**Kick-off: folding inspection quadcopter, 860 mm motor to motor across the diagonal**

A grid and bridge operator flies its own inspection crews and repairs its aircraft in its own workshop. It needs a four-rotor drone that one person can carry to a site and open there. We plan 200 a year.

**Flight**
- Payload 3 kg; take-off mass up to 10 kg.
- 5.62 kg with battery and camera, without payload.
- 45 N from each rotor at full thrust.
- 60 minutes of hover without payload.
- Work in light rain and in wind up to force 6.

**Handling**
- Standing height at most 460 mm.
- Folded, with propellers on, it stands in a case 500 x 500 x 500 mm inside.
- It opens and folds without tools or loose parts. The battery is also changed without tools.
- It lands on slopes of 20 degrees, and survives a landing at three times its weight.
- Arms, legs and propellers must be replaceable with ordinary hand tools.

**Camera**
- A built-in steadied camera looks from straight down to 25 degrees above the horizon, and pans 130 degrees each way.

**Must fit**
- The operator's battery packs: 22.2 V, 22 Ah, 2.5 kg, 92 x 205 x 70 mm, with leads and a strap handle at one end and a QS8-S plug.
- The operator's payloads: four M3 threads on a 40 mm square under the belly, with 200 mm of free height to the ground, and an M8 six-pole socket with 12 V and CAN.

We have machining, sheet work, welding, finishing and electronics assembly. Our regular suppliers cover castings, plastics, composites, rubber, printed parts, springs, bearings, motors and cable sets.

**Design reasoning**

**What the brief asks of the structure**

1. **Load cases.** At 10 kg the aircraft weighs 98 N, so each rotor hovers at 24.5 N. Full thrust is 4 x 45 = 180 N, or 1.8 times the weight, which leaves a reserve for wind. A landing at three times the weight puts 294 N on the skids, 147 N on each.

**Large rotors for endurance**

2. **Propeller.** An 860 mm diagonal puts neighbouring shafts 608 mm apart. I choose rotors of 532 mm, whose tips pass with 76 mm between them. A 457 mm rotor would need about 532/457 = 1.16 times the hover power for the same lift, and endurance is the hardest target. The two blades fold between aluminium hub plates, so they stay on in the case. There they stand up along the hanging arms, and the light drag of their O-rings alone might let them fall open. A hook-and-loop strap, bonded by one end to each arm tube, ties them to it. The loop round tube and blades takes about 215 mm, so a 250 mm strap has 35 mm to close on. In flight it is wound round the tube, 22 mm below the blades. A loose end could reach them, so winding it up belongs on the checklist before take-off. A forgotten strap stays an open hazard: before release it must give way to a holder that can't reach the turning blades.

3. **Motor.** I estimate 25 N at 3,700 rpm and 0.7 N·m, and 45 N at 4,900 rpm and 1.2 N·m. A flat outer-rotor motor rated at 0.7 N·m with a 1.2 N·m peak drives the propeller directly. That leaves no margin on my estimates, so its heating in hover at 10 kg has to be worked out. Its peak output is 1.2 x 513 rad/s = 616 W, against 800 W for the motor set. At 300 rpm/V, 4,900 rpm takes 16.3 of the pack's 22.2 V. Whether the rest covers winding resistance and the sag of a nearly empty pack isn't shown; that sum needs both resistances. Two 696 bearings carry the shaft, and the lower one takes the thrust.

**Folding the arms under the aircraft**

4. **Direction.** Arms that swing sideways would lie along the flanks. Their pivots are 202 mm apart there, while each arm reaches 320 mm past its pivot, so two arms would collide. I fold them down instead. The aircraft stands on its legs with the arms hanging between them, and the pods clear the ground by 10.5 mm. The foam pads can give 5.5 mm before the tees touch down, so a stance 6 mm lower, with 4.5 mm under the pods, could set them on the floor.

5. **Hinge.** Thrust turns the arm about its pivot with 45 N x 0.287 m = 12.9 N·m. I put the 5 mm pivot 17.5 mm below the tube's axis, so that thrust closes the joint on solid metal and does not pull on the lock.

6. **Lock.** A collar sliding over the joint is quick, but 0.1 mm of play in a 40 mm collar becomes 0.7 mm at the rotor. A captive M5 screw with a knob draws the joint shut without play. Finger-tight, I estimate 350 N, which at 26 mm from the pivot holds 9.1 N·m against downward knocks. It frees the arm after 5.4/0.8 = 6.75 turns, and a clip stops it at 7. Disc springs slow the falling arm, and a heel stops it at 90 degrees.

7. **Arm tube.** It is 7075-T6, 30 x 0.8 mm. Where it leaves its socket the moment is 45 x 243 = 10,900 N·mm, and the stress 10,900/522 = 21 MPa. The tube's own bending lifts the rotor by only 0.4 mm. The bore carries all arm leads, so none hangs outside. They pass 14 mm above the pivot, so folding draws at least 14 x π/2 = 22 mm of lead. The slack lies in waves in the tube, with a clamp at one end and a grommet at the other.

**One frame for arms, legs and battery**

8. **Two plates.** Each hinge root brings about 45 N x 0.335 m = 15 N·m into the frame. A single 4 mm plate, 34 mm wide at the root, would see 15,000/91 = 165 MPa in bending, too much for phenolic laminate. Two 2 mm plates with 33 mm between them take the moment as 430 N each in their own plane, about 6 MPa. Laminate is therefore enough, and it insulates under the power board.

9. **Legs.** Upright legs under the frame would stand only 172 mm apart. With the centre of mass taken as 306 mm up, they would tip at 16 degrees. Splayed by 19.5 degrees, the skids stand 394 mm apart and tip at 33 degrees. The leg tube is 7075-T6, 20 x 1 mm; at its socket the landing gives 147 x 90/270 = 49 MPa. A brace over each socket leads the moment into the upper plate as well.

10. **Battery bay.** The pack slides in from behind on taped foam rails, between foam rollers. The door hooks into the floor, squeezes two buffers and closes with two captive thumb screws. The payload's posts end 238 mm above the ground.

**Rain, heat and radio**

11. **Shell.** A tub and a cover of PA6-GF30 meet on a foam gasket, with vents and a drain in the tub's floor. The satellite receiver stands on posts above the deck, about 100 mm higher than the power board, under an unfilled ASA housing.

12. **Pods.** Each speed controller sits under its motor, on a finned aluminium lid in the downwash. The motor stands on four feet, so air enters and water leaves beneath it.

**A camera that stays still**

13. **Gimbal.** Three direct motors of 0.01 N·m turn it. A 30 g camera 5 mm off its pitch axis needs 0.0015 N·m; roll, with about 50 g, needs 0.0025 N·m; yaw, while the aircraft is level, has only friction and its lead coil. Four dampers of 0.5 N/mm under 90 g bounce at 24 Hz. The blades pass at 2 x 3,700/60 = 123 Hz in loaded hover and at above 90 Hz when light. Imbalance shakes at half of that, so what reaches the picture must still be worked out and tested.

**Power and leads**

14. The QS8-S inlet is good for 110 A, 180 A peak. I expect 56 A in hover at 10 kg and 140 A for seconds. Each arm has an XT60 plug (30 A, 60 A peak) and a 40 A controller, for 14 A and 35 A. The payload's 12 V is fused. The operator has yet to tell us whether the pack's protection board passes 140 A.

**Making, at 200 a year**

- Injection moulding: tub, cover, antenna housing, pods, lenses and blades. Pods number 800 a year and blades 1,600, and the shell's thin walls, bosses and wells would be slow to mill.
- Milling from 6061-T6: hinge roots, arm sockets, leg sockets and braces. Inner corners follow the cutters.
- Turning: shafts, pins, bushes, knobs, motor bases and bells.
- Routing from 2 mm laminate: frame, bay and gimbal plates. Bay walls join by tabs and slots.
- Laser cutting: hub plates, pod keys, gaskets and grommets.
- Sintered PA12: the gimbal's housings and arms, tees and lead clamps, which need no moulds.
- Sawn tube: arms, legs and skids. Skid pads are foamed in a mould.
- Bought: stators, magnets, bearings, controllers, radio, receiver, camera module, connectors and blade straps.

**Assembly and service**

1. Build motors, pods and arms on the bench.
2. Screw the roots to the lower plate, set the posts on it, and fit the tub, whose screws also hold the posts.
3. Add leg sockets, braces, bay and gimbal.
4. Fit the power board, pin the arms, plug in and clamp their leads.
5. Close with the upper plate, which carries radio and flight controller, then the cover.
6. Fit legs, battery and door, and the propellers last.

A propeller comes off with four screws. A leg with its skid comes off after two clamp screws. An arm takes longer: its lead clamp lies under the upper plate, which has 24 screws.

**Check against the brief**

- Diagonal 860 mm: met.
- Payload and take-off mass: not shown. My estimate of 6.5 + 3 = 9.5 kg is only 5% under 10 kg; the weight list must confirm it, then the scales.
- 5.62 kg without payload: missed by more than 0.8 kg on that estimate. Without its pack the aircraft must come down from 4.0 to 3.12 kg; a weight list has to show where, milled hinges and shell first.
- 45 N a rotor: to be tested.
- 60 minutes: missed. Hover power scales as 1,243 W x 0.65^1.5 = 650 W, and 488 Wh lasts 45 minutes to empty. At 5.62 kg it would be 1,243 W x 0.562^1.5 = 524 W and 56 minutes, so better blades or motors must save another 7%, and more for a landing reserve. If they can't, would the operator accept a shorter hover?
- Rain and wind: to be tested. The motors are open, so bearing seals and winding varnish must be specified first, and the drag in force 6 set against the thrust reserve.
- Height: met, 456 mm. Case: met, with a folded width of 426 mm over the skid pads. Even with the tees down on its floor, the hanging pods clear it by 10.5 - 5.5 = 5 mm. Carrying by one person: met, at an estimated 6.5 kg plus the case.
- No tools or loose parts: met, with 28 knob turns and four blade straps in all.
- Battery change without tools: met.
- Slope: met on paper, 33 degrees sideways and about 25 fore and aft.
- Hard landing: to be tested; the nylon tees are the doubtful part. Their stress must first be worked out for a touchdown on one end of a skid, which adds 147 N x 0.14 m = 21 N·m on tee and leg.
- Camera: met for its movement, 90 degrees down, 30 up, 150 each way; steadiness to be tested; missed for its view. Beyond about 120 degrees of pan the battery bay blocks a level view. The yaw arm passes the bay by only about 2 mm, so a hard landing may make it touch. The gimbal, now 37 mm ahead of the bay's 67 mm half width, must move forward until the bay is out of the picture at 130 degrees. A lens 60 degrees wide needs 67 x tan 70° - 37 = 147 mm, about all that the case allows; nose, balance and case fit then have to be worked out again, and the lens chosen with them, as even there a leg stands just inside the picture's edge.
- Battery and payload interfaces: met, with 238 mm of free height.
- Hand-tool repair: met, but changing an arm is slow.

The model that follows doesn't yet have the lighter parts, the savings in hover power, the safer blade holder or the gimbal further forward. The misses, open points and tests above hold up its release.

design.py (build123d, millimetres) builds the pieces and their assembly, and ends with product, the parts list, where each made piece names the folder of its shop programs. Its other words: bodies: what moves as one, the first standing still; joins: how the copies of a body hold; joints: a tree, each at 0 in the pose drawn; stops: copies that meet at the end of a range; couples: gears, screws, belts and cables; cables: drawn only; order: each copy with the way it comes from, and how far; show: about six seconds of the product at work; carries: the load of its use; yearly: how many are made in a year; spec: the ratings, loads, sizes and flows of such a product; drives: what moves each axis; tools: tool points with their payload; balances: it walks, flies, swims or balances. Part 1 of 4:

FILE: design.py
"""Folding inspection quadcopter, 860 mm across the motors. The nose points to -y."""

import functools
import math

from build123d import *


# ---------------------------------------------------------------- layout
ROTOR_R = 430                       # middle of the aircraft to a rotor shaft
ARM_Z = 351                         # height of the arm tubes' axes
ARM_ANGLES = (-45, 45, 135, 225)    # arms 1 and 3 carry the clockwise rotors
STOP_R = 133                        # middle of the aircraft to a hinge's stop face
PLATE = 2
FLOOR_Z = 327.5                     # underside of the tub
TUB_FLOOR = 1.5
LOWER_Z = FLOOR_Z + TUB_FLOOR       # underside of the lower frame plate
ROOT_LOW, ROOT_HIGH = -20, 13       # faces of a hinge root that the plates bear on, from the arm's axis
UPPER_Z = ARM_Z + ROOT_HIGH         # underside of the upper frame plate
RIM_Z = UPPER_Z + PLATE             # rim of the tub
CLEAR_M3, CLEAR_M25 = 3.4, 2.9
HEAD_ROOM = 6.6                     # hole that a button head M3 sinks into

# ---------------------------------------------------------------- shell
GASKET, GASKET_GAP, GASKET_W = 2, 1.4, 3.1  # self-adhesive closed-cell foam on a land of the cover: free, squeezed, wide
COVER_Z = RIM_Z + GASKET_GAP
# Rows of the shell: height, then the corners of a front quarter (nose, two at the arm) and the half width amidships.
# The rear half repeats the front half
COVER_ROWS = [
    (COVER_Z + 1.2, (48, 163), (70, 104), (104, 70), 112),
    (374, (46, 153), (67, 100), (98, 67), 107),
    (380, (43.5, 143), (63, 95), (89, 63), 98),
    (386, (41, 133), (58, 90), (77, 59), 85),
    (392, (39, 123), (54, 85), (69, 55), 76),
    (398, (37, 113), (50, 79), (62, 52), 69),
    (404, (35, 103), (46, 73), (56, 48), 63),
    (410, (33, 93), (42, 67), (50, 45), 57),
]
BELT = COVER_ROWS[0]
KEEL, KEEL_INSET = (LOWER_Z, (51.5, 153.5), *BELT[2:]), 0.7
DRAFT = 0.7                         # of moulded ribs, bosses and windows
NOSE_Y = BELT[1][1]
DECK_Z = 411
SHELL_R, SHELL_WALL = 10, 1.6
NOTCH_R, NOTCH_W = 107, 35          # the cover steps back round each arm lock
COVER_SCREWS = [(sx * x, sy * y) for x, y in ((38, 144), (96, 45)) for sx in (1, -1) for sy in (1, -1)]
COVER_BOSS_Z, WELL_SEAT = 361, 2.5
HOUSING_Y, HOUSING_Z, HOUSING_TOP = -85, 383, 456
HOUSING_R, HOUSING_TOP_R, HOUSING_EDGE = 50.5, 41, 7
MAST_R, MAST_Z, MAST_HOLE = 24, 440, 12     # posts of the satellite receiver, and the hole for its lead
WEIR_R, WEIR_Z, WEIR_L = 7, 417, 14         # keeps the rain on the deck out of that hole
MAST_L, COVER_BOSS_L = 40, 30               # both run out in the cover's wall
RECEIVER_TOP = MAST_Z + 1.6
VENTS = [(x, -116) for x in (-14, -7, 7, 14)] + [(x, 131) for x in (-40, -33, 33, 40)]
DRAIN_D = 8
SHELL_PLAY = 0.5                    # a side, where the frame passes through the tub
TUB_FILLET = SHELL_WALL / 2         # where walls and wells meet the tub's floor
SHUT_OFF, WINDOW_BEVEL = 3, 37      # lean of the outer edges of an arm's window, where the mould shuts, and their bevel from the wall
LEAD_SLOT, LEAD_SLOT_Y = (14, 7), 8  # passes the gimbal's plugs

# ---------------------------------------------------------------- frame and electronics
PLATE_R, PRONG_R = 117, 120.8       # the lower and the upper plate end this far out along each arm
POST_D = 6
FRAME_POSTS = [(sx * 28, sy * 106) for sx in (1, -1) for sy in (1, -1)]
BOARD_HALF, BOARD_T, BOARD_LIFT = 52, 2, 8
BOARD_Z = LOWER_Z + PLATE + BOARD_LIFT
BOARD_SCREWS = [(sx * 22.5, sy * 22.5) for sx in (1, -1) for sy in (1, -1)]
XT60_R, XT60_PITCH, XT60_H = 43, 7.2, 8.4   # pins of an arm's AMASS XT60PW socket
BATTERY_PADS = ((7, 45), (-7, 45))          # plus, minus
BOARD_PLUGS = {"controller": (0, -45), "gimbal": (-13, -45), "radio": (13, -45), "payload": (24, -10)}
FC_SIZE, FC_PAD = (68, 44, 15), 3
FC_Z = RIM_Z + FC_PAD
FC_PADS = [(sx * 24, sy * 13) for sx in (1, -1) for sy in (1, -1)]
FC_SOCKETS = [(34, -12, 0), (34, 12, 0), (-34, 12, 180), (-34, -12, 180), (0, -22, -90), (-13, -22, -90), (13, -22, -90), (8, 22, 90), (-20, 22, 90), (22, 22, 90)]
SOCKET_Z = 5                                # height of the JST GH sockets in a cased unit
RADIO_SIZE, RADIO_Y = (56, 34, 14), 79
RADIO_SCREWS = [(sx * 24.5, RADIO_Y + sy * 12) for sx in (1, -1) for sy in (1, -1)]
INLET_Y, INLET_H, INLET_SCREW_X, INLET_PITCH = 138, 13.5, 20, 13.5  # QS8-S panel socket, with 8 mm contacts
INLET_SIZE, INLET_MOUTH, INLET_PIN, BATTERY_PLUG_L, BATTERY_LEAD = (29, 15), (25.6, 11.6), 8, 22, 6.5
SWITCH_AT, SWITCH_HOLE = (-20, 352), 7.2
ANTENNA_Z, TAIL_ANTENNA_X = 348, 23         # one upright dipole in the nose, one in the tail, both beyond the frame plates
PAYLOAD_SOCKET = (78, 38)                   # M8 circular socket, IEC 61076-2-104, beside the bay

# ---------------------------------------------------------------- arm hinge; x along the arm from the stop face, z from the arm's axis
ROOT_L, ROOT_W = 51, 34
ROOT_KEEL, ROOT_STEP = -28, -9.5    # the heel that stops the folded arm
HEEL_WALL = 6.5                     # behind the heel's stop face
ROOT_SCREWS = [(x, s * 13.8) for x in (-43, -33.5) for s in (1, -1)]
PIVOT = (10, -17.5)
PIVOT_D, LUG_R, FORK_W = 5, 6.5, 26
BUSH_D, BUSH_L, BUSH_FLANGE = 7, 8, 1
PIVOT_SHIM, PIVOT_SPRING, PIVOT_SPRING_H = 0.3, 0.5, 0.6  # beside each bush a disc spring, 0.75 high when free, presses 260 N on a shim, and brakes the fold with 0.5 N m
KNUCKLE_W, KNUCKLE_R = FORK_W - 2 * (BUSH_FLANGE + PIVOT_SHIM + PIVOT_SPRING_H), 6
LOCK_X, TONGUE_R, TONGUE_TOP = -16, 8, 17
FERRULE_D, LOCK_Z = 10, 21.5        # the boss on the tongue that the lock screw's head bears on
LOCK_D, LOCK_PITCH, LOCK_WAIST = 5, 0.8, 4
LOCK_GRIP, LOCK_TURNS = 5.4, 7      # length of the screw in its insert, and turns until the screw's clip stops it
INSERT_D, INSERT_L, INSERT_TOP = 8, 6, ROOT_HIGH - 1        # steel thread insert in the root
LOCK_CLIP_Z, LOCK_CLIP_T, LOCK_CORD = INSERT_TOP + 0.2, 0.6, 2
LOCK_WELL_D, LOCK_WELL_TOP = 7.4, LOCK_CLIP_Z + LOCK_CLIP_T + LOCK_TURNS * LOCK_PITCH + LOCK_CORD  # the clip rises in it up to an O-ring
LOCK_LEAD, LOCK_TIP_D, LOCK_NECK_D = 20, 3.9, 3.6  # two cones lead the O-ring over the screw's tip and onto its waist: their angle and small ends
WELL_LEAD, WELL_MOUTH = 30, 0.5     # a third leads it into the well: its angle and width
KNOB_D, KNOB_H, KNOB_BORE = 14, 10, 10.5
SLEEVE_R, SLEEVE_END, FLANGE_L, RIB_END, TUBE_SEAT = 16.5, 54, 8, 28, 15
TUBE_D, ARM_WALL, TUBE_PLAY = 30, 0.8, 0.1
CROSS_PINS = [(20, 0), (41, 0), (31, -8)]   # on both flanks
CROSS_PIN_D, CROSS_PIN_L, CROSS_PIN_HOLE = 3, 6, 3.1  # bonded in with the tube, and short, so that leads and plugs have a clear bore
GROMMET_T, POWER_LEAD, SIGNAL_LEAD = 3, 3.5, 2.2
TUBE_GROMMET_X, TUBE_GROMMET_Y = -62, 6.5   # from the rotor shaft; where the power leads pass it
GROMMET_SLIT = 0.3                  # the leads, which have their plugs on, are laid in through it; the tube squeezes it shut
STRAP_X, STRAP_D, STRAP_W = -205, 37, 10  # from the rotor shaft; the strap that ties the folded blades, drawn as it is wound round the tube in flight
LEAD_CLAMP_L, LEAD_CLAMP_Y, LEAD_BITE = 10, 4.5, 0.2  # holds the leads in the root: length, where the power leads pass, and its ribs' bite
WIRE_Z = (ROOT_LOW + ROOT_HIGH) / 2

# ---------------------------------------------------------------- pod; x along the arm from the rotor shaft, z from the arm's axis
POD_R, POD_LOW, POD_HIGH, POD_WALL, POD_DECK = 33.5, -11, 12, 3.2, 3
CLAMP_R, CLAMP_MOUTH, CLAMP_END, NECK_X = 17, -81, -50, -38
CLAMP_SCREWS = [(-75, -18), (-64, -18)]
CLAMP_W, CLAMP_SEAT, CLAMP_LOW = 9.6, 4.4, -21.5
TUBE_END = -52
TUBE_L = ROTOR_R + TUBE_END - STOP_R - TUBE_SEAT
KEY_W, KEY_L = 4, 5                 # clocks the pod on its tube
POD_KEY_T, POD_KEY_HOLE = 0.8, 4    # a steel key in the clamp's slit enters two holes of the tube
MOTOR_SLEEVE_D, CUP_WALL = 5, 1.6   # steel sleeves round the motor's screws; the pilot's seat is a closed cup
LID_DRAINS = [(0, 25), (0, -25)]
LID_R, LID_TOP, LID_T, FIN_H = 31.2, -8, 3.5, 1.8
FIN_SLOT, FIN_YS = 3, [s * (4 + 4.2 * i) for i in range(6) for s in (1, -1)]
LID_SCREW_R, LID_BOSS_D = 26.5, 4.5
POD_GASKET, POD_GASKET_GAP = 1, 0.8  # free, squeezed
THERMAL_PAD, THERMAL_GAP = 0.5, 0.4  # free, squeezed
ESC_SCREW_X = 21
LAMP_W, LAMP_LOW, LAMP_HIGH, LAMP_Z, LAMP_X = 12, -9.5, 3, -1.5, 27
LAMP_D, LAMP_SEAT = 6, POD_R - 0.9
GATE_RELIEF = 4                     # width of a notch under the lens, for what is left of its gate
BROW_X, BROW_R, BROW_Z = 36, 16, LAMP_HIGH + 0.2  # the brow over the lamp
PHASE_Y, PHASE_XS, PHASE_SLOT = 24, (-5, 0, 5), (17, 7)

# ---------------------------------------------------------------- motor
BASE_D, BASE_H, BASE_PILOT, BASE_PILOT_H = 40, 7.5, 19, 1.5
BASE_SPOKE, BASE_INLET_H = 6, 4.5   # the base stands on its four spokes, and is open between them
STATOR_BORE, STATOR_D, STATOR_H, SLOTS = 37, 59.2, 10, 24
BASE_TOP, BEARING_D, BEARING_W, LAND_D = 22, 15, 5, 13
MOTOR_SCREW_R = 15
SHAFT_D, SHAFT_HEAD, SHAFT_HEAD_H, SHAFT_END = 6, 9, 2.3, 0.7
PRELOAD_GAP = 1                     # a wave spring under the upper bearing, which slides in its seat
SPACER_BORE, SPACER_D, SPACER_L = 6.1, 8, BASE_TOP - 2 * BEARING_W
BELL_D, RING_BORE, RING_Z, RING_H = 66, 63.5, 3.5, 17.5
CAP_Z = RING_Z + RING_H
CAP_H, CAP_SPIGOT, CAP_WEB, CAP_BORE = 5, 2.5, 3, 61
SEAT_D, SEAT_Z = 26, 32
CAP_BREAK = 0.3                     # chamfer on the spokes, and at the mouth of the shaft's hole
MAGNETS, MAGNET_H, MAGNET_BORE = 28, 12, 60
MAGNET_Z = CAP_Z - CAP_SPIGOT - MAGNET_H    # the magnets stop on the cap's spigot

# ---------------------------------------------------------------- propeller, 21 x 7 inch; z from its seat
HUB_T, HUB_R, HUB_END_R, HUB_SCREW_R = 2, 13.5, 9.5, 10
BLADE_R, HUB_BUSH_D, BLADE_BUSH_D, BLADE_ROOT_R, BLADE_ROOT_T = 20, 5, 8, 11, 5.5
BLADE_WASHER, BLADE_PLAY = 0.5, 0.3  # each root lies between two hard washers, and lift presses it on the upper one
DRAG_BORE, DRAG_CORD, DRAG_GAP = 14, 1.5, 1.2  # a greased O-ring in a groove under the root, squeezed by 20 %, gives the drag
HUB_GAP = 2 * BLADE_WASHER + BLADE_PLAY + BLADE_ROOT_T
BLADE_SEAT = HUB_T + BLADE_WASHER
PROP_TURN = 6                       # the blades stand this far from square to their arm
BLADE_FOLD = 108                    # where a folded blade meets a hub bush
# Rows of a blade: distance from its pivot, leading and trailing edge across, their heights, thickness, camber.
# A rotor lifts about 25 N at 3,700 rpm and 0.7 N m, and 45 N at 4,900 rpm and 1.2 N m
BLADE_ROWS = [
    (6, 7.5, -7.5, 0, 0, 4.6, 0), (15, 7.5, -7.5, 0, 0, 4.6, 0), (28, 9, -12, 0.7, -1.8, 4.2, 0.3), (43, 12, -22, 1.8, -5.5, 3.8, 1.1),
    (63, 14, -29, 2.4, -8.4, 4, 1.8), (92, 14, -29, 2, -8, 3.8, 1.9), (130, 13, -25, 1.2, -6, 3.3, 1.7), (172, 11, -19.5, 0.3, -4.3, 2.8, 1.4),
    (208, 8.5, -15.5, -0.3, -3.3, 2.3, 1.1), (232, 5.5, -13, -0.6, -2.8, 2, 0.8), (246, 1, -11.5, -0.9, -2.4, 1.8, 0.4),
]

# ---------------------------------------------------------------- landing gear
SKID_X, SKID_Z, SPLAY = 197, 16, 19.5
LEG_D, SKID_D, SKID_L, TUBE_WALL = 20, 16, 290, 1
LEG_SPAN = (LOWER_Z - SKID_Z) / math.cos(math.radians(SPLAY))       # along the leg, skid to frame plate
LEG_TOP_X = SKID_X - (LOWER_Z - SKID_Z) * math.tan(math.radians(SPLAY))
LEG_BLOCK, LEG_BLOCK_W, LEG_BLOCK_H = (-17, 14), 34, 11
LEG_SLEEVE_R, LEG_SOCKET_L, LEG_SEAT = 11.5, 62, 9
EARS, EAR_X, EAR_R, EAR_W, LEG_SLIT = (-22, -41), -15.5, 4, 12, 2
LEG_SCREWS = [(sx * 9.5, sy * 13) for sx in (1, -1) for sy in (1, -1)]
TEE_WALL, TEE_H, TEE_L, TEE_SLIT, TEE_SEAT = 2.5, 38, 44, 1, 9.5
BRACE_L, BRACE_FOOT, BRACE_WEB = 27, 5, 8                           # ties each leg socket to both frame plates
BRACE_SCREWS = [(-8, 0), (8, 0)]
TEE_LUGS, TEE_NUT = (10, -9), -5.5  # the ends of the screws' lugs, and where the nuts bear
LEG_KEY_W, LEG_KEY_L = 5, 10        # notches that keep the skid from turning on its leg
TEE_SCREWS = [(s * y, z) for y, z in ((13.5, 31), (17, 12.5)) for s in (1, -1)]
LEG_L = round(LEG_SPAN - LEG_SEAT - TEE_SEAT, 1)
PAD_D, PAD_L, PAD_END, PAD_BORE = 32, 60, 5, 15

# ---------------------------------------------------------------- battery bay
BAY_Z, BAY_HALF, BAY_FRONT, BAY_BACK = 248, 65, -99, 120
BAY_IN_Z = BAY_Z + PLATE
BAY_H = FLOOR_Z - BAY_IN_Z
BAY_POSTS = [(s * 52, y) for y in (-85, 8, 98) for s in (1, -1)]
ROLLER_D, ROLLER_L = 12.4, 77       # a foam sleeve turns on each post, and guides a pack up to 96 wide
TAB_L, TAB_H, SIDE_TABS, END_TABS = 16, 1.4, (-45, 55), (-30, 0, 30)
BAY_WINDOW = [(42, 11), (42, 60), (29, 72), (29, 22)]
DOOR_SCREW_X, DOOR_SCREW_Z, DOOR_GAP, LUG_L, DOOR_NUT_SLOT = 56, 316, 2.5, 7, 2.6
DOOR_FERRULE_D, DOOR_NOTCH, DOOR_SILL = 5.6, 32, 22
BATTERY = (92, 205, 70)
BATTERY_LEADS = (14, 30)            # where they leave its tail
FOAM, BUFFER, BUFFER_Z = 4, 8, 12   # the pack slides between the rails, and the door squeezes both buffers by 25 %
BATTERY_Y = (BAY_FRONT + PLATE + BAY_BACK) / 2
BATTERY_Z = BAY_IN_Z + (BAY_H - BATTERY[2]) / 2
RAIL_X, RAIL_L, RAIL_W, TAPE, TAPE_RAMP = 38, 170, 12, 0.25, 12  # slide tape covers each rail, and runs down at its mouth as a ramp
PAYLOAD_HOLES = [(sx * 20, sy * 20) for sx in (1, -1) for sy in (1, -1)]
PAYLOAD_POST = 10                   # four steel posts with 4 mm of free M3 thread; their own screws shut them toward the pack

# ---------------------------------------------------------------- gimbal; from the point where its three axes cross
GIMBAL_Y, GIMBAL_Z = -138, 261
DAMPER_X, DAMPER_YS = 26, (-6, 20)
DAMPERS = [(s * DAMPER_X, y) for s in (1, -1) for y in DAMPER_YS]
DAMPER, DAMPER_NECK, DAMPER_ROOM = 9.5, 5.6, 11  # hollow balls of 0.5 N/mm: the 90 g gimbal bounces at 24 Hz, and blades pass at 92 Hz or more
GIMBAL_PLATE_Z = LOWER_Z - DAMPER - PLATE - GIMBAL_Z
BOX_W, BOX_L, BOX_Z, COLLAR_D, COLLAR_Z = 43, 30, 40, 28, 35
BOX_SCREWS = [(sx * 18, sy * 11.5) for sx in (1, -1) for sy in (1, -1)]
GIMBAL_BOARD_Z, GIMBAL_BOARD_SCREWS = 50, [(15, 0), (-15, 0)]
SERVO_D, SERVO_L, SERVO_SCREW_R, SERVO_BORE = 19, 10, 5.5, 3
YAW_Z, ROLL_Y, PITCH_X = 34, 20.5, 15.5                              # output faces of the three motors
YAW_HUB_D, YAW_HUB_Z, YAW_ARM_W, YAW_ARM_T = 20, 25, 15, 5
YOKE_T, YOKE_H, YOKE_END_D, IDLER_X = 3, 15, 19.5, 20.5
IDLER_SEAT, IDLER_W, IDLER_HOLE = 7.03, 3, 3.3                       # a 683 bearing is bonded in, and its pin in line with the pitch motor
CAMERA_L, CAMERA_H, CAMERA_EDGE, CAMERA_WALL, CAMERA_SEAM = 28, 29, 8, 1.5, -9.5
CAMERA_SCREWS = [(8, 9.5), (-8, -9.5)]                               # a driver reaches them past the yoke
BEZEL_D, BEZEL_Y, WINDOW_D = 17, -15.5, 13
YAW_STOP, ROLL_STOP, PITCH_STOPS = 153, 43, (-93, 33)                # hard stops; the controller stays 3 degrees short of them
STOP_HALF, STOP_INNER, STOP_OUTER = 10, 10.2, 13                     # half a stop lug's angle, and its radii
STOP_FOOT = 3                                                        # of the yaw arm's roll lug; behind it the gimbal has room to sway on its dampers
STOP_PIN_D, STOP_PIN_R = 2, 6.5                                      # the pitch stop is a pin in a curved groove

CUT = Mode.SUBTRACT
HANGING = (Align.CENTER, Align.CENTER, Align.MAX)


# ================================================================ sketches
def level(z):
    return Plane.XY.offset(z)


def side(y=0):
    """The plane at y, drawn in x and z; it extrudes toward -y."""
    return Plane.XZ.offset(-y)


def across(x=0):
    """The plane at x, drawn in y and z; it extrudes toward +x."""
    return Plane.YZ.offset(x)


def outline(points, plane=Plane.XY, radius=0):
    """A polygon. A third number at a corner is its radius."""
    corners = [(*p, radius)[:3] for p in points]
    if sum(a[0] * b[1] - a[1] * b[0] for a, b in zip(corners, corners[1:] + corners[:1])) < 0:
        corners.reverse()
    with BuildSketch(plane) as sketch:
        Polygon(*[c[:2] for c in corners], align=None)
        for x, y, r in corners:
            if r:
                fillet(sketch.vertices().sort_by_distance((x, y, 0))[0], r)
    return sketch.sketch


def discs(d, points=((0, 0),), plane=Plane.XY):
    with BuildSketch(plane) as sketch:
        with Locations(*points):
            Circle(d / 2)
    return sketch.sketch


def panes(w, h, points=((0, 0),), plane=Plane.XY, radius=0):
    with BuildSketch(plane) as sketch:
        with Locations(*points):
            RectangleRounded(w, h, radius) if radius else Rectangle(w, h)
    return sketch.sketch


def slots(length, w, points, plane=Plane.XY, angle=0):
    with BuildSketch(plane) as sketch:
        with Locations(*points):
            SlotOverall(length, w, rotation=angle)
    return sketch.sketch


def sectors(inner, outer, count, spoke, radius, start=0, plane=Plane.XY):
    """The windows between the spokes of a wheel."""
    with BuildSketch(plane) as sketch:
        Circle(outer)
        Circle(inner, mode=CUT)
        with PolarLocations(outer / 2, count, start):
            Rectangle(outer + 2, spoke, mode=CUT)
        if radius:
            fillet(sketch.vertices(), radius)
    return sketch.sketch


def wedge(inner, outer, start, end, plane=Plane.XY):
    """The part of a ring between two angles."""
    with BuildSketch(plane) as sketch:
        with BuildLine():
            inside, outside = (CenterArc((0, 0), r, start, end - start) for r in (inner, outer))
            Line(inside @ 0, outside @ 0)
            Line(inside @ 1, outside @ 1)
        make_face()
    return sketch.sketch


def ring_of(r, count, start=0, centre=(0, 0)):
    turns = [math.radians(start + 360 * i / count) for i in range(count)]
    return [(centre[0] + r * math.cos(t), centre[1] + r * math.sin(t)) for t in turns]


def on_arm(angle, along, aside=0):
    """A point of the plan, measured along and across an arm."""
    c, s = math.cos(math.radians(angle)), math.sin(math.radians(angle))
    return along * c - aside * s, along * s + aside * c


def all_round(quarter):
    """A plan that is symmetric both ways, from the corners of its quarter at +x, -y."""
    half = quarter + [(p[0], -p[1], *p[2:]) for p in reversed(quarter) if p[1]]
    return half + [(-p[0], *p[1:]) for p in reversed(half)]


def shell_plan(row, inset=0, z=0):
    """The shell's outline at one row, drawn in by inset."""
    points = all_round([(x, -y) for x, y in row[1:4]] + [(row[4], 0)])
    drawn = []
    for a, b, c in zip(points[-1:] + points, points, points[1:] + points[:1]):
        u, v = (Vector(b) - Vector(a)).normalized(), (Vector(c) - Vector(b)).normalized()
        shift = Vector(-u.Y - v.Y, u.X + v.X) * (inset / (1 + u.dot(v)))
        drawn.append((b[0] + shift.X, b[1] + shift.Y))
    return outline(drawn, level(z), SHELL_R - inset)


def notches(margin=0, z=0, width=NOTCH_W):
    """The four recesses round the arm locks."""
    with BuildSketch(level(z)) as sketch:
        with PolarLocations(NOTCH_R + 20, 4, ARM_ANGLES[0]):
            Rectangle(40 + 2 * margin, width + 2 * margin)
    return sketch.sketch


def tapered(z0, r0, z1):
    """A point of a drafted wall that has the radius r0 at z0 and widens upward."""
    return r0 + (z1 - z0) * math.tan(math.radians(DRAFT)), z1


@functools.cache
def screw_boss(length):
    """Stands on its mouth; cored for a thread-forming screw 2.9."""
    with BuildPart() as boss:
        revolve(outline([(1.2, 0), (3, 0), tapered(0, 3, length), (tapered(length, 1.2, 0)[0], length)], side()))
    return boss.part


def screw_well(length, solid=False):
    """The hole from below, up which a screw goes to its seat at z = 0; or the tube round it."""
    top, r = (WELL_SEAT, HEAD_ROOM / 2 + 1.3) if solid else (0, HEAD_ROOM / 2)
    with BuildPart() as well:
        revolve(outline([(0, top), (r, top), (tapered(-length, r, top)[0], -length), (0, -length)], side()))
        if not solid:
            extrude(discs(CLEAR_M3), WELL_SEAT)
    return well.part


ROOT_HOLES = [on_arm(a, STOP_R + x, y) for a in ARM_ANGLES for x, y in ROOT_SCREWS]
LEG_HOLES = [(s * (LEG_TOP_X + x), y) for s in (1, -1) for x, y in LEG_SCREWS]
BRACE_HOLES = [(s * (LEG_TOP_X + x), y) for s in (1, -1) for x, y in BRACE_SCREWS]
DAMPER_HOLES = [(x, GIMBAL_Y + y) for x, y in DAMPERS]
MAST_SCREWS = ring_of(MAST_R, 3, 90)
LID_SCREWS = ring_of(LID_SCREW_R, 4, 45)
MOTOR_SCREWS = ring_of(MOTOR_SCREW_R, 4, 45)
HUB_SCREWS = ring_of(HUB_SCREW_R, 4, 45)
BLADE_PIVOTS = ring_of(BLADE_R, 2)
XT60_POLES, INLET_POLES = ring_of(XT60_PITCH / 2, 2, 90), ring_of(INLET_PITCH / 2, 2)
INLET_SCREWS = ring_of(INLET_SCREW_X, 2, 0, (0, INLET_Y))
SIDE_SLOTS = [(s * (BAY_HALF - PLATE / 2), y) for s in (1, -1) for y in SIDE_TABS]
FRONT_SLOTS = [(x, BAY_FRONT + PLATE / 2) for x in END_TABS]
SLOT_L, SLOT_W, DOOR_SLOT_W = TAB_L + 2.4, PLATE + 0.2, PLATE + 0.8  # the door hooks in at a tilt
DOOR_SLOTS = [(x, BAY_BACK + (PLATE + SLOT_W - DOOR_SLOT_W) / 2) for x in END_TABS]


# ================================================================ shell
TUB_H = RIM_Z - FLOOR_Z
WELL_Z = COVER_BOSS_Z - WELL_SEAT - FLOOR_Z
SILL_Z, WINDOW_W = ARM_Z + ROOT_LOW - SHELL_PLAY - FLOOR_Z, ROOT_W + 2 * SHELL_PLAY  # of the arms' windows
DOOR_LUGS = [(s * DOOR_SCREW_X, DOOR_SCREW_Z - FLOOR_Z) for s in (1, -1)]
NOSE_RUN = NOSE_Y - KEEL[1][1] + KEEL_INSET     # how far the end walls lean out over their height
NOSE_LEAN = math.degrees(math.atan2(NOSE_RUN, RIM_Z - LOWER_Z))


def on_tail(x, z):
    """A place on the tub's rear wall; its z points outward."""
    return Pos(x, NOSE_Y - NOSE_RUN * (RIM_Z - z) / (RIM_Z - LOWER_Z), z) * Rot(-90 - NOSE_LEAN, 0, 0)


SWITCH = on_tail(*SWITCH_AT)
SWITCH_WALL = SHELL_WALL * math.cos(math.radians(NOSE_LEAN))


@functools.cache
def tub_skin():
    with BuildPart() as skin:
        loft([shell_plan(KEEL, KEEL_INSET + TUB_FLOOR), shell_plan(KEEL, KEEL_INSET, TUB_FLOOR), shell_plan(BELT, 0, TUB_H)], ruled=True)
    return skin.part


def lug_pockets():
    """Each holds an M3 nut by its flats."""
    with BuildPart() as pockets:
        floor = DOOR_LUGS[0][1] - 3.2
        extrude(panes(5.6, DOOR_NUT_SLOT, [(x, BAY_BACK - LUG_L / 2) for x, _ in DOOR_LUGS], level(floor)), TUB_FLOOR - floor, taper=-DRAFT)
    return pockets.part


def tub_room():
    """The tub's inside, round the wells for the cover's screws"""
    with BuildPart() as room:
        loft([shell_plan(KEEL, KEEL_INSET + SHELL_WALL, TUB_FLOOR), shell_plan(BELT, SHELL_WALL, TUB_H)], ruled=True)
        with Locations(*[(x, y, WELL_Z) for x, y in COVER_SCREWS]):
            add(screw_well(WELL_Z - 1, solid=True), mode=CUT)
        fillet(room.faces().sort_by(Axis.Z)[0].edges(), TUB_FILLET)
    return room.part


def window_bevel():
    """Both outer edges of an arm's window; the bevel starts from nothing at the sill. x along the arm."""
    belt, reach = on_arm(-ARM_ANGLES[1], *BELT[2])[0], 2
    flare, sections = reach / math.tan(math.radians(WINDOW_BEVEL)), []
    for z in (SILL_Z, TUB_H):
        wall = belt - KEEL_INSET * (TUB_H - z) / (TUB_H - TUB_FLOOR)
        half = WINDOW_W / 2 + (z - SILL_Z) * math.tan(math.radians(SHUT_OFF))
        sections.append(outline([(wall - reach, flare - half), (wall + reach, -flare - half), (wall + reach, half + flare), (wall - reach, half - flare)], level(z)))
    with BuildPart() as bevel:
        loft(sections, ruled=True)
    return bevel.part


@functools.cache
def tub_moulding():
    with BuildPart() as tub:
        add(tub_skin())
        add(tub_room(), mode=CUT)
        extrude(notches(0, SILL_Z, WINDOW_W), TUB_H, taper=-DRAFT, mode=CUT)
        with PolarLocations(0, 4, ARM_ANGLES[0]):
            add(window_bevel(), mode=CUT)
        # wells for the cover's screws, and cored lugs for the door's thumb screws
        with Locations(*[(x, y, WELL_Z) for x, y in COVER_SCREWS]):
            add(screw_well(WELL_Z), mode=CUT)
        for x, z in DOOR_LUGS:
            with BuildPart():
                extrude(outline([(x - 4.7, 0), (x + 4.7, 0), (x + 4.5, z - 5, 2), (x - 4.5, z - 5, 2)], side(BAY_BACK)), LUG_L)
                extrude(outline([(BAY_BACK - LUG_L, 0), (BAY_BACK, 0), (BAY_BACK - 0.15, z - 6), (BAY_BACK - LUG_L + 0.15, z - 6)], across()), BAY_HALF, both=True, mode=Mode.INTERSECT)
        add(lug_pockets(), mode=CUT)
        # the floor's holes
        extrude(discs(HEAD_ROOM, ROOT_HOLES + BOARD_SCREWS), TUB_FLOOR, mode=CUT)
        extrude(discs(POST_D + 2 * SHELL_PLAY, BAY_POSTS), TUB_FLOOR, mode=CUT)
        extrude(discs(CLEAR_M3, FRAME_POSTS + INLET_SCREWS), TUB_FLOOR, mode=CUT)
        extrude(discs(DAMPER_ROOM, DAMPER_HOLES), TUB_FLOOR, mode=CUT)
        extrude(discs(12, [PAYLOAD_SOCKET]), TUB_FLOOR, mode=CUT)
        extrude(slots(*LEAD_SLOT, [(0, GIMBAL_Y + LEAD_SLOT_Y)]), TUB_FLOOR, mode=CUT)
        extrude(panes(35.5, LEG_BLOCK_W + 1, [(s * (LEG_TOP_X - 1.2), 0) for s in (1, -1)], radius=4), TUB_FLOOR, mode=CUT)
        extrude(slots(SLOT_L + SHELL_PLAY, PLATE + 2 * SHELL_PLAY, SIDE_SLOTS, angle=90), TUB_FLOOR, mode=CUT)
        extrude(slots(SLOT_L + SHELL_PLAY, PLATE + 2 * SHELL_PLAY, FRONT_SLOTS), TUB_FLOOR, mode=CUT)
        extrude(panes(INLET_SIZE[0] + 0.4, INLET_SIZE[1] + 0.4, [(0, INLET_Y)], radius=1), TUB_FLOOR, mode=CUT)
        extrude(slots(14, 3, VENTS, angle=90), TUB_FLOOR, mode=CUT)
    return tub.part


def make_tub():
    """z = 0 at its underside."""
    with BuildPart() as tub:
        add(tub_moulding())
        # drilled: the drain where the sprue was, the holes for the door's screws, and the arming switch's hole
        extrude(discs(CLEAR_M3, DOOR_LUGS, side(BAY_BACK)), LUG_L, mode=CUT)
        extrude(discs(DRAIN_D), TUB_FLOOR, mode=CUT)
        extrude(discs(SWITCH_HOLE, plane=Plane(Pos(0, 0, -FLOOR_Z) * SWITCH)), 3, both=True, mode=CUT)
    return tub.part


@functools.cache
def cover_skin():
    with BuildPart() as skin:
        loft([shell_plan(row, 0, row[0] - COVER_Z) for row in COVER_ROWS])
        top = COVER_ROWS[-1]
        loft([shell_plan(top, 0, top[0] - COVER_Z), shell_plan(top, 2.5, DECK_Z - COVER_Z)], ruled=True)
        extrude(shell_plan(BELT), BELT[0] - COVER_Z)
    return skin.part


MAST_WELLS = [(x, HOUSING_Y + y, MAST_Z - WELL_SEAT - COVER_Z) for x, y in MAST_SCREWS]


def weir(wall=0):
    """The dome that is drilled for the receiver's lead: its core, or with a wall its outside."""
    top, r = WEIR_Z - COVER_Z - SHELL_WALL + wall, WEIR_R + wall
    with BuildPart() as dome:
        with Locations((0, HOUSING_Y, top)):
            Cone(tapered(0, r, WEIR_L)[0], r, WEIR_L, align=HANGING)
    return dome.part


@functools.cache
def cover_room():
    with BuildPart() as room:
        loft([shell_plan(row, 1.4, row[0] - BELT[0]) for row in COVER_ROWS])
        loft([shell_plan(BELT, GASKET_W), shell_plan(BELT, GASKET_W + 1, DECK_Z - COVER_Z)], ruled=True, mode=Mode.INTERSECT)  # leaves the gasket's land
        extrude(notches(SHELL_WALL), DECK_Z - COVER_Z, taper=-DRAFT, mode=CUT)
    return room.part


@functools.cache
def cover_moulding():
    bosses = [(x, y, COVER_BOSS_Z - COVER_Z) for x, y in COVER_SCREWS]
    with BuildPart() as room:
        add(cover_room())
        with Locations(*bosses):
            add(screw_boss(COVER_BOSS_L), mode=CUT)
    with BuildPart() as feet:
        with Locations(*bosses):
            add(screw_boss(COVER_BOSS_L))
        split(bisect_by=Plane.XY, keep=Keep.BOTTOM)
    with BuildPart() as cover:
        add(cover_skin())
        extrude(notches(), DECK_Z - COVER_Z, taper=-DRAFT, mode=CUT)
        # hollow posts for the satellite receiver and its housing, the weir, and the bosses that stop on the tub
        with Locations(*MAST_WELLS):
            add(screw_well(MAST_L, solid=True))
            add(screw_well(MAST_L), mode=CUT)
        add(weir(SHELL_WALL))
        add(weir(), mode=CUT)
        add(room.part, mode=CUT)
        add(feet.part)
    return cover.part


def make_cover():
    """z = 0 at its rim."""
    with BuildPart() as cover:
        add(cover_moulding())
        extrude(discs(MAST_HOLE, [(0, HOUSING_Y)]), WEIR_Z - COVER_Z, mode=CUT)  # drilled where the sprue was, for the receiver's lead
    return cover.part


def housing_cone(wall=0):
    low, top = HOUSING_Z - RECEIVER_TOP, HOUSING_TOP - wall - RECEIVER_TOP
    with BuildPart() as cone:
        revolve(outline([(0, top), (HOUSING_TOP_R - 0.87 * wall, top, HOUSING_EDGE - wall), (HOUSING_R - wall, low), (0, low)], side()))
    return cone.part


def make_antenna_housing():
    """z = 0 at the feet of its three bosses, which clamp the receiver. Its skirt follows the cover."""
    with BuildPart() as housing:
        add(housing_cone())
        add(housing_cone(SHELL_WALL), mode=CUT)
        with Locations((0, -HOUSING_Y, COVER_Z - RECEIVER_TOP + 0.25)):
            add(cover_skin(), mode=CUT)
        with Locations(*MAST_SCREWS):
            add(screw_boss(HOUSING_TOP - SHELL_WALL - RECEIVER_TOP))
    return housing.part


def make_cover_gasket():  # stuck under the cover; the tub's rim presses into it. The tub is vented and drained below
    with BuildSketch() as inside:
        add(shell_plan(BELT, GASKET_W))
        add(notches(GASKET_W), mode=CUT)
    with BuildPart() as gasket:
        with BuildSketch():
            add(shell_plan(BELT, 0.1))
            add(notches(0.1), mode=CUT)
            add(inside.sketch, mode=CUT)
        extrude(amount=GASKET)
    return gasket.part


# ================================================================ frame
def make_lower_plate():
    first = ARM_ANGLES[0]
    quarter = [(32, -149.5, 3), (32, -136, 3), (55, -120, 3), (*on_arm(first, PLATE_R, -21), 3), (*on_arm(first, PLATE_R, 21), 3), (89, -55, 3), (89, -36, 3), (102, -22, 3)]
    plan = [p for p in all_round(quarter) if p[1] < 130]
    with BuildPart() as plate:
        extrude(outline(plan), PLATE)
        extrude(discs(CLEAR_M3, ROOT_HOLES + LEG_HOLES + FRAME_POSTS + BAY_POSTS + BOARD_SCREWS + PEG_HOLES), PLATE, mode=CUT)
        extrude(discs(DAMPER_NECK, DAMPER_HOLES), PLATE, mode=CUT)
        extrude(discs(8.2, [PAYLOAD_SOCKET]), PLATE, mode=CUT)
        extrude(panes(56, 52, [(0, 66), (0, -66)], radius=8), PLATE, mode=CUT)
        extrude(panes(28, 40, radius=8), PLATE, mode=CUT)
        extrude(panes(40, 60, [(0, GIMBAL_Y)], radius=8), PLATE, mode=CUT)  # open toward the nose antenna
    return plate.part


def make_upper_plate():
    """Round each arm lock it laps over the root, so that the recess has a closed floor."""
    first, fork = ARM_ANGLES[0], ROOT_W / 2 - 1
    prong = [(PRONG_R, 21, 1), (PRONG_R, fork, 1), (NOTCH_R, fork, 1.6)]
    arm = [(u, -v, r) for u, v, r in prong] + prong[::-1]
    quarter = [(34, -114, 6), *[(*on_arm(first, u, v), r) for u, v, r in arm], (66, -26, 10), (LEG_TOP_X + BRACE_L / 2, -5, 3)]
    with BuildPart() as plate:
        extrude(outline(all_round(quarter)), PLATE)
        extrude(discs(CLEAR_M3, ROOT_HOLES + FRAME_POSTS + BRACE_HOLES + RADIO_SCREWS + PEG_HOLES), PLATE, mode=CUT)
        extrude(discs(4, [hole for hole in LEG_HOLES if abs(hole[0]) < LEG_TOP_X]), PLATE, mode=CUT)  # pass the key for the leg sockets' screws
        for angle in ARM_ANGLES:
            extrude(slots(28, 20, [on_arm(angle, XT60_R + 21)], angle=angle), PLATE, mode=CUT)  # over the arms' plugs
        extrude(panes(18, 44, [(50, 0), (-50, 0)], radius=6), PLATE, mode=CUT)
        extrude(panes(52, 66, [(0, -63)], radius=8), PLATE, mode=CUT)
        extrude(panes(52, 26, [(0, 43)], radius=6), PLATE, mode=CUT)
    return plate.part


def make_post(length):
    """Tapped M3 at both ends."""
    half = [(0, 11), (1.25, 10.3), (1.25, 8), (1.5, 8), (1.5, 0), (POST_D / 2 - 0.3, 0), (POST_D / 2, 0.3)]
    with BuildPart() as post:
        revolve(outline(half + [(r, length - z) for r, z in reversed(half)], side()))
    return post.part


def make_frame_post():
    return make_post(ROOT_HIGH - ROOT_LOW)


def make_bay_post():
    return make_post(LOWER_Z - BAY_IN_Z)


def make_leg_brace():
    """Stands on the lower plate, over a leg socket, and leads the leg's moment into the upper plate."""
    high = ROOT_HIGH - ROOT_LOW
    with BuildPart() as brace:
        extrude(panes(BRACE_L, LEG_BLOCK_W, radius=3), BRACE_FOOT)
        extrude(panes(BRACE_L, BRACE_WEB, radius=3), high)
        extrude(discs(CLEAR_M3, LEG_SCREWS), BRACE_FOOT, mode=CUT)
        extrude(discs(3, BRACE_SCREWS, level(high)), -8, mode=CUT)
        extrude(discs(2.5, BRACE_SCREWS, level(high)), -10, mode=CUT)
    return brace.part


BOARD_CORNER = 21.5
BOARD_OUTLINE = all_round([(BOARD_CORNER, -BOARD_HALF), (BOARD_HALF, -BOARD_CORNER)])


def make_power_board():
    """Battery inlet, current sensor, four arm outlets, the 5 V and 12 V converters, and a fused payload outlet."""
    with BuildPart() as board:
        extrude(outline(BOARD_OUTLINE), BOARD_T)
        extrude(discs(3.2, BOARD_SCREWS), BOARD_T, mode=CUT)
        extrude(discs(4.4, BATTERY_PADS), BOARD_T, mode=CUT)
        extrude(discs(2.7, [on_arm(a, XT60_R, s * XT60_PITCH / 2) for a in ARM_ANGLES for s in (1, -1)]), BOARD_T, mode=CUT)
    return board.part


# ================================================================ arm hinge
PASSAGE = (-17.5, INSERT_TOP - INSERT_L)  # the wires' way through a root
FORK_X, FORK_SLOT = -27, 21         # the fork's slot ends under the upper plate
LEAD_CLAMP_X = FORK_X - 0.2 - LEAD_CLAMP_L / 2
PEG_HOLES = [on_arm(a, STOP_R + LEAD_CLAMP_X) for a in ARM_ANGLES]
ROOT_WINDOW = (-39, -3.5, 17, 17)
LIP_X, LIP_Z = PIVOT[0] - KNUCKLE_R, -20
ROOT_CORNER, FORK_CORNER = 4.2, 5.2  # a little over the cutters' radii
SIDE_HOLE, SIDE_HOLE_DEPTH = (-5, 5), 2.5
TAP_DEPTH, INSERT_RECESS = 11, 9


def root_profile():
    x, z = PIVOT
    return outline([(-ROOT_L, ROOT_LOW), (ROOT_STEP, ROOT_LOW), (ROOT_STEP, ROOT_KEEL), (LIP_X, ROOT_KEEL), (x + LUG_R, ROOT_KEEL + LUG_R, LUG_R - 0.1), (x + LUG_R, z + LUG_R, LUG_R - 0.1),
                    (0, z + LUG_R), (0, ROOT_HIGH - 3.5), (-3.5, ROOT_HIGH), (-ROOT_L, ROOT_HIGH)], side())


def clevis_mouth():
    return panes(FORK_W, 30, [(0, LIP_Z + 15)], across(0), ROOT_CORNER)


def wire_passage():
    return panes(FORK_W, PASSAGE[1] - PASSAGE[0], [(0, sum(PASSAGE) / 2)], across(0), ROOT_CORNER)


def fork_slot():
    return panes(40, FORK_SLOT, [(FORK_X - 20, 0)], radius=FORK_CORNER)


def heel_pocket():
    """Open toward the tub."""
    return panes(20, FORK_W, [(LIP_X - HEEL_WALL - 10, 0)], level(ROOT_KEEL), ROOT_CORNER)


def root_window():
    x, z, w, h = ROOT_WINDOW
    return panes(w, h, [(x, z)], side(), ROOT_CORNER)


def make_hinge_root():
    """The fixed clevis. Thrust closes the hinge on its face x = 0; the folded arm rests on the heel between its lugs."""
    half = ROOT_W / 2
    with BuildPart() as root:
        extrude(root_profile(), half, both=True)
        # clevis, wire passage and lightening
        extrude(panes(FORK_W, 30, [(0, -20)], across(LIP_X)), 20, mode=CUT)
        extrude(clevis_mouth(), 20, mode=CUT)
        extrude(wire_passage(), FORK_X - 1, mode=CUT)
        extrude(fork_slot(), 25, both=True, mode=CUT)
        extrude(root_window(), half, both=True, mode=CUT)
        extrude(heel_pocket(), ROOT_LOW - ROOT_KEEL, mode=CUT)
        extrude(discs(PIVOT_D + 0.02, [PIVOT], side()), half, both=True, mode=CUT)
        extrude(discs(3, ROOT_SCREWS, level(ROOT_HIGH)), -TAP_DEPTH, mode=CUT)
        extrude(discs(3, ROOT_SCREWS, level(ROOT_LOW)), TAP_DEPTH, mode=CUT)
        extrude(discs(INSERT_D, [(LOCK_X, 0)], level(INSERT_TOP)), -INSERT_L, mode=CUT)
        extrude(discs(INSERT_RECESS, [(LOCK_X, 0)], level(INSERT_TOP)), ROOT_HIGH - INSERT_TOP, mode=CUT)
        for way in (1, -1):
            extrude(discs(3, [SIDE_HOLE], side(way * half)), way * SIDE_HOLE_DEPTH, mode=CUT)
    return root.part


RIB_LOW = PIVOT[1] - KNUCKLE_R
RELIEF_R = LUG_R + 0.5
WIRE_BORE, LOCK_HOLE = 22, LOCK_D + 0.3
WELL_CONE = WELL_MOUTH / math.tan(math.radians(WELL_LEAD))


def socket_profile():
    x, z = PIVOT
    back = LOCK_X - TONGUE_R - 1
    return outline([(back, ROOT_HIGH), (0, ROOT_HIGH, 3.2), (0, -13), (LIP_X, -13, 3.2), (LIP_X, RIB_LOW, KNUCKLE_R), (x + z - ROOT_KEEL, RIB_LOW), (RIB_END, -19), (SLEEVE_END + 1, -19),
                    (SLEEVE_END + 1, LOCK_Z + 1), (back, LOCK_Z + 1)], side())


def socket_section(x):
    """The sleeve with the rib under it."""
    with BuildSketch(across(x)) as sketch:
        with Locations(Rot(0, 0, -90)):
            Circle(SLEEVE_R)
        Rectangle(KNUCKLE_W, -RIB_LOW, align=(Align.CENTER, Align.MAX))
        fillet(sketch.vertices().filter_by(lambda v: -14 < v.Y < -8), 6.5)
    return sketch.sketch


def tongue_plan(z):
    """The flange and its tongue from above: two flanks at 30 degrees run into the round tip."""
    half, flank = ROOT_W / 2, math.radians(30)
    tip = LOCK_X - TONGUE_R / math.sin(flank)
    shoulder = tip + half / math.tan(flank)
    return outline([(tip, 0, TONGUE_R), (shoulder, -half), (FLANGE_L, -half), (FLANGE_L, half), (shoulder, half)], level(z))


def lug_relief(y):
    """Room for a lug of the root."""
    x, z = PIVOT
    return outline([(-5, z + RELIEF_R), (x + RELIEF_R, z + RELIEF_R, RELIEF_R), (x + RELIEF_R, -30), (-5, -30)], side(y))


def make_arm_socket():
    """The moving half of the hinge. The lock screw draws its tongue down on the root, the way that thrust closes the hinge."""
    half = ROOT_W / 2
    with BuildPart() as socket:
        extrude(tongue_plan(RIB_LOW), TONGUE_TOP - RIB_LOW)
        extrude(socket_section(FLANGE_L), RIB_END - FLANGE_L)
        extrude(discs(2 * SLEEVE_R, plane=Plane((RIB_END, 0, 0), (0, 0, -1), (1, 0, 0))), SLEEVE_END - RIB_END)
        extrude(discs(FERRULE_D, [(LOCK_X, 0)], level(TONGUE_TOP)), LOCK_Z - TONGUE_TOP)
        extrude(socket_profile(), half + 1, both=True, mode=Mode.INTERSECT)
        for way in (1, -1):
            extrude(lug_relief(way * KNUCKLE_W / 2), -way * 10, mode=CUT)
        extrude(discs(CROSS_PIN_HOLE, CROSS_PINS, side()), half, both=True, mode=CUT)
        # tube seat with its lead-in, wire bore, bush seat, and the lock screw's hole and well
        bore = (TUBE_D + TUBE_PLAY) / 2
        revolve(outline([(-4, 0), (-4, WIRE_BORE / 2), (TUBE_SEAT, WIRE_BORE / 2), (TUBE_SEAT, bore), (SLEEVE_END - 0.5, bore), (SLEEVE_END, bore + 0.5), (SLEEVE_END, 0)]), Axis.X, mode=CUT)
        extrude(discs(BUSH_D, [PIVOT], side()), half, both=True, mode=CUT)
        extrude(discs(LOCK_HOLE, [(LOCK_X, 0)], level(ROOT_HIGH)), LOCK_Z - ROOT_HIGH, mode=CUT)
        extrude(discs(LOCK_WELL_D, [(LOCK_X, 0)], level(ROOT_HIGH)), LOCK_WELL_TOP - ROOT_HIGH, mode=CUT)
        extrude(discs(LOCK_WELL_D + 2 * WELL_MOUTH, [(LOCK_X, 0)], level(ROOT_HIGH)), WELL_CONE, taper=WELL_LEAD, mode=CUT)
    return socket.part


PIN_GROOVE, PIN_R = ROOT_W + 0.2, PIVOT_D / 2 - 0.01
PIN_SECTION = [(0, 1.5), (3.7, 1.5), (4, 1.2), (4, 0), (PIN_R, 0), (PIN_R, -PIN_GROOVE), (2, -PIN_GROOVE), (2, -PIN_GROOVE - 0.75),
               (PIN_R, -PIN_GROOVE - 0.75), (PIN_R, -PIN_GROOVE - 1.8), (2, -PIN_GROOVE - 2.3), (0, -PIN_GROOVE - 2.3)]
BUSH_SECTION = [(2.53, BUSH_FLANGE), (5, BUSH_FLANGE), (5, 0), (BUSH_D / 2 + 0.025, 0), (BUSH_D / 2 + 0.025, 0.5 - BUSH_L), (BUSH_D / 2 - 0.25, -BUSH_L), (2.53, -BUSH_L)]
LOCK_HEAD, LOCK_GROOVE_D, LOCK_GROOVE_W = 4.5, 3.2, LOCK_CLIP_T + 0.05  # groove for a DIN 6799 clip
LOCK_GROOVE, LOCK_THREAD, LOCK_TIP = LOCK_CLIP_Z - LOCK_Z, INSERT_TOP - 0.1 - LOCK_Z, INSERT_TOP - LOCK_GRIP - LOCK_Z
LOCK_CONE, WAIST_CONE = (rise / 2 / math.tan(math.radians(LOCK_LEAD)) for rise in (LOCK_D - LOCK_TIP_D, LOCK_WAIST - LOCK_NECK_D))
LOCK_NECK = LOCK_GROOVE + LOCK_GROOVE_W
LOCK_SECTION = [(0, LOCK_HEAD), (KNOB_BORE / 2 + 0.01, LOCK_HEAD), (KNOB_BORE / 2 + 0.01, 0), (LOCK_WAIST / 2, 0), (LOCK_WAIST / 2, LOCK_NECK + WAIST_CONE),
                (LOCK_NECK_D / 2, LOCK_NECK), (LOCK_GROOVE_D / 2, LOCK_NECK), (LOCK_GROOVE_D / 2, LOCK_GROOVE), (LOCK_WAIST / 2, LOCK_GROOVE), (LOCK_WAIST / 2, LOCK_THREAD),
                (LOCK_D / 2, LOCK_THREAD), (LOCK_D / 2, LOCK_TIP + LOCK_CONE), (LOCK_TIP_D / 2, LOCK_TIP), (0, LOCK_TIP)]
KNOB_TOP = LOCK_HEAD + 1.3
KNOB_SECTION = [(0, KNOB_TOP), (KNOB_D / 2 - 0.6, KNOB_TOP), (KNOB_D / 2, KNOB_TOP - 0.6), (KNOB_D / 2, KNOB_TOP - KNOB_H), (KNOB_BORE / 2 + 0.3, KNOB_TOP - KNOB_H),
                (KNOB_BORE / 2, KNOB_TOP - KNOB_H + 0.3), (KNOB_BORE / 2, LOCK_HEAD), (0, LOCK_HEAD)]

LINER_R, LINER_END = WIRE_BORE / 2 - 0.05, CROSS_PINS[0][0] - CROSS_PIN_D / 2 - 0.2

LINER_SECTION = [(LINER_R - 0.5, 0.3), (LINER_R, 0.3), (LINER_R, TUBE_SEAT), (TUBE_D / 2 - ARM_WALL - 0.3, TUBE_SEAT), (TUBE_D / 2 - ARM_WALL - 0.3, LINER_END),
                 (LINER_R - 1.5, LINER_END), (LINER_R - 1.5, 3.3), (LINER_R - 1.2, 1.3)]


def make_wire_liner():  # the leads slide over its flared mouth when the arm folds; the first cross pins keep it in
    with BuildPart() as liner:
        revolve(outline(LINER_SECTION, side()))
    return liner.part


def make_lead_clamp():
    """One of two equal halves, split at z = 0. The frame plates press them on the leads; they take the pull of folding into the root, and shut its passage against rain"""
    front, half, high = LEAD_CLAMP_L / 2, FORK_SLOT / 2 - 0.2, WIRE_Z - ROOT_LOW
    with BuildPart() as clamp:
        extrude(outline([(-front, -half), (front, -half, FORK_CORNER), (front, half, FORK_CORNER), (-front, half)]), -high)
        extrude(panes(2 * half - 5, high - 6, [(0, -high / 2 - 1)], across(-front), 1.5), LEAD_CLAMP_L - 3, mode=CUT)
        extrude(discs(3, plane=level(-high)), 0.2 - PLATE)
        chamfer(clamp.edges().group_by(Axis.Z)[0], 0.4)
        for y, d in ((LEAD_CLAMP_Y, POWER_LEAD), (0, SIGNAL_LEAD), (-LEAD_CLAMP_Y, POWER_LEAD)):
            groove = [(front, 0), (front, d / 2 + 0.4), (front - 1.5, d / 2), (1, d / 2), (0.5, d / 2 - LEAD_BITE)]
            revolve(outline([(x, y + r) for x, r in groove + [(-x, r) for x, r in reversed(groove)]]), Axis((0, y, 0), (1, 0, 0)), mode=CUT)
    return clamp.part


def make_pivot_pin():  # hardened and ground, grooved for a DIN 6799 clip
    with BuildPart() as pin:
        revolve(outline(PIN_SECTION, side()))
    return pin.part


def make_pivot_bush():
    with BuildPart() as bush:
        revolve(outline(BUSH_SECTION, side()))
    return bush.part


def make_lock_screw():  # M5 into the root; a clip keeps it in the tongue, and an O-ring drags on its waist. Tumbling rounds the edges of its cones. z = 0 under its knurled head
    with BuildPart() as screw:
        revolve(outline(LOCK_SECTION, side()))
    return screw.part


def make_lock_knob():  # knurled; z = 0 as on the lock screw
    with BuildPart() as knob:
        revolve(outline(KNOB_SECTION, side()))
    return knob.part


def make_arm_tube():
    """x = 0 at the hinge end."""
    with BuildPart() as tube:
        extrude(discs(TUBE_D, plane=across()), TUBE_L)
        extrude(discs(TUBE_D - 2 * ARM_WALL, plane=across()), TUBE_L, mode=CUT)
        extrude(discs(CROSS_PIN_HOLE, [(x - TUBE_SEAT, z) for x, z in CROSS_PINS], side()), TUBE_D, both=True, mode=CUT)
        extrude(slots(2 * KEY_L, KEY_W, [(TUBE_L, 0)], side()), TUBE_D, mode=CUT)
        extrude(discs(POD_KEY_HOLE, [(TUBE_L + x - TUBE_END, 0) for x, _ in CLAMP_SCREWS]), -TUBE_D, mode=CUT)
    return tube.part


def make_tube_grommet():  # pushed into the tube with its leads, up to the pod's key; it keeps the pull of folding off their solder joints
    with BuildPart() as grommet:
        extrude(discs(TUBE_D - 2 * ARM_WALL + 0.5), GROMMET_T)
        extrude(discs(POWER_LEAD, ring_of(TUBE_GROMMET_Y, 2, 90)), GROMMET_T, mode=CUT)
        extrude(discs(SIGNAL_LEAD), GROMMET_T, mode=CUT)
        extrude(panes(GROMMET_SLIT, TUBE_D, [(0, TUBE_D / 2 - TUBE_GROMMET_Y)]), GROMMET_T, mode=CUT)
    return grommet.part


# ================================================================ pod
POD_CEILING, POD_LEDGE = POD_HIGH - POD_DECK, LID_TOP + POD_GASKET_GAP
CLAMP_BORE, PILOT_HOLE = TUBE_D + TUBE_PLAY, BASE_PILOT + 0.1


def oval(x, w, h, z=0):
    with BuildSketch(across(x)) as sketch:
        with Locations((0, z)):
            Ellipse(w / 2, h / 2)
    return sketch.sketch


def pod_room():
    """The drum's inside, with the step on which the lid seals"""
    skirt, wall = LID_R + 0.3, POD_R - POD_WALL
    with BuildPart() as room:
        revolve(outline([(0, POD_LOW), (skirt + 0.06, POD_LOW), (skirt, POD_LEDGE), (wall, POD_LEDGE), (wall - 0.25, POD_CEILING, 1.5), (0, POD_CEILING)], side()))
    return room.part


def pod_passage(reach):
    """The clamp's mouth, the tube's seat, and the wires' way through the neck."""
    with BuildPart() as passage:
        extrude(outline([(-reach, 20), (CLAMP_MOUTH, 20), (CLAMP_MOUTH, 8), (CLAMP_MOUTH - 4.5, 0, 4), (CLAMP_MOUTH, -8), (CLAMP_MOUTH, -20), (-reach, -20)], side()), 20, both=True)
        extrude(discs(CLAMP_BORE, plane=across(TUBE_END)), -reach - TUBE_END)
        loft([discs(TUBE_D - 3, plane=across(TUBE_END)), oval(NECK_X, 23, 14.2, 0.7), oval(-26, 22.4, 13, 1)], ruled=True)
    return passage.part


def nut_seats():
    with BuildSketch(side(-CLAMP_SEAT)) as sketch:
        with Locations(*CLAMP_SCREWS):
            RegularPolygon(2.6, 6, major_radius=False)
    return sketch.sketch
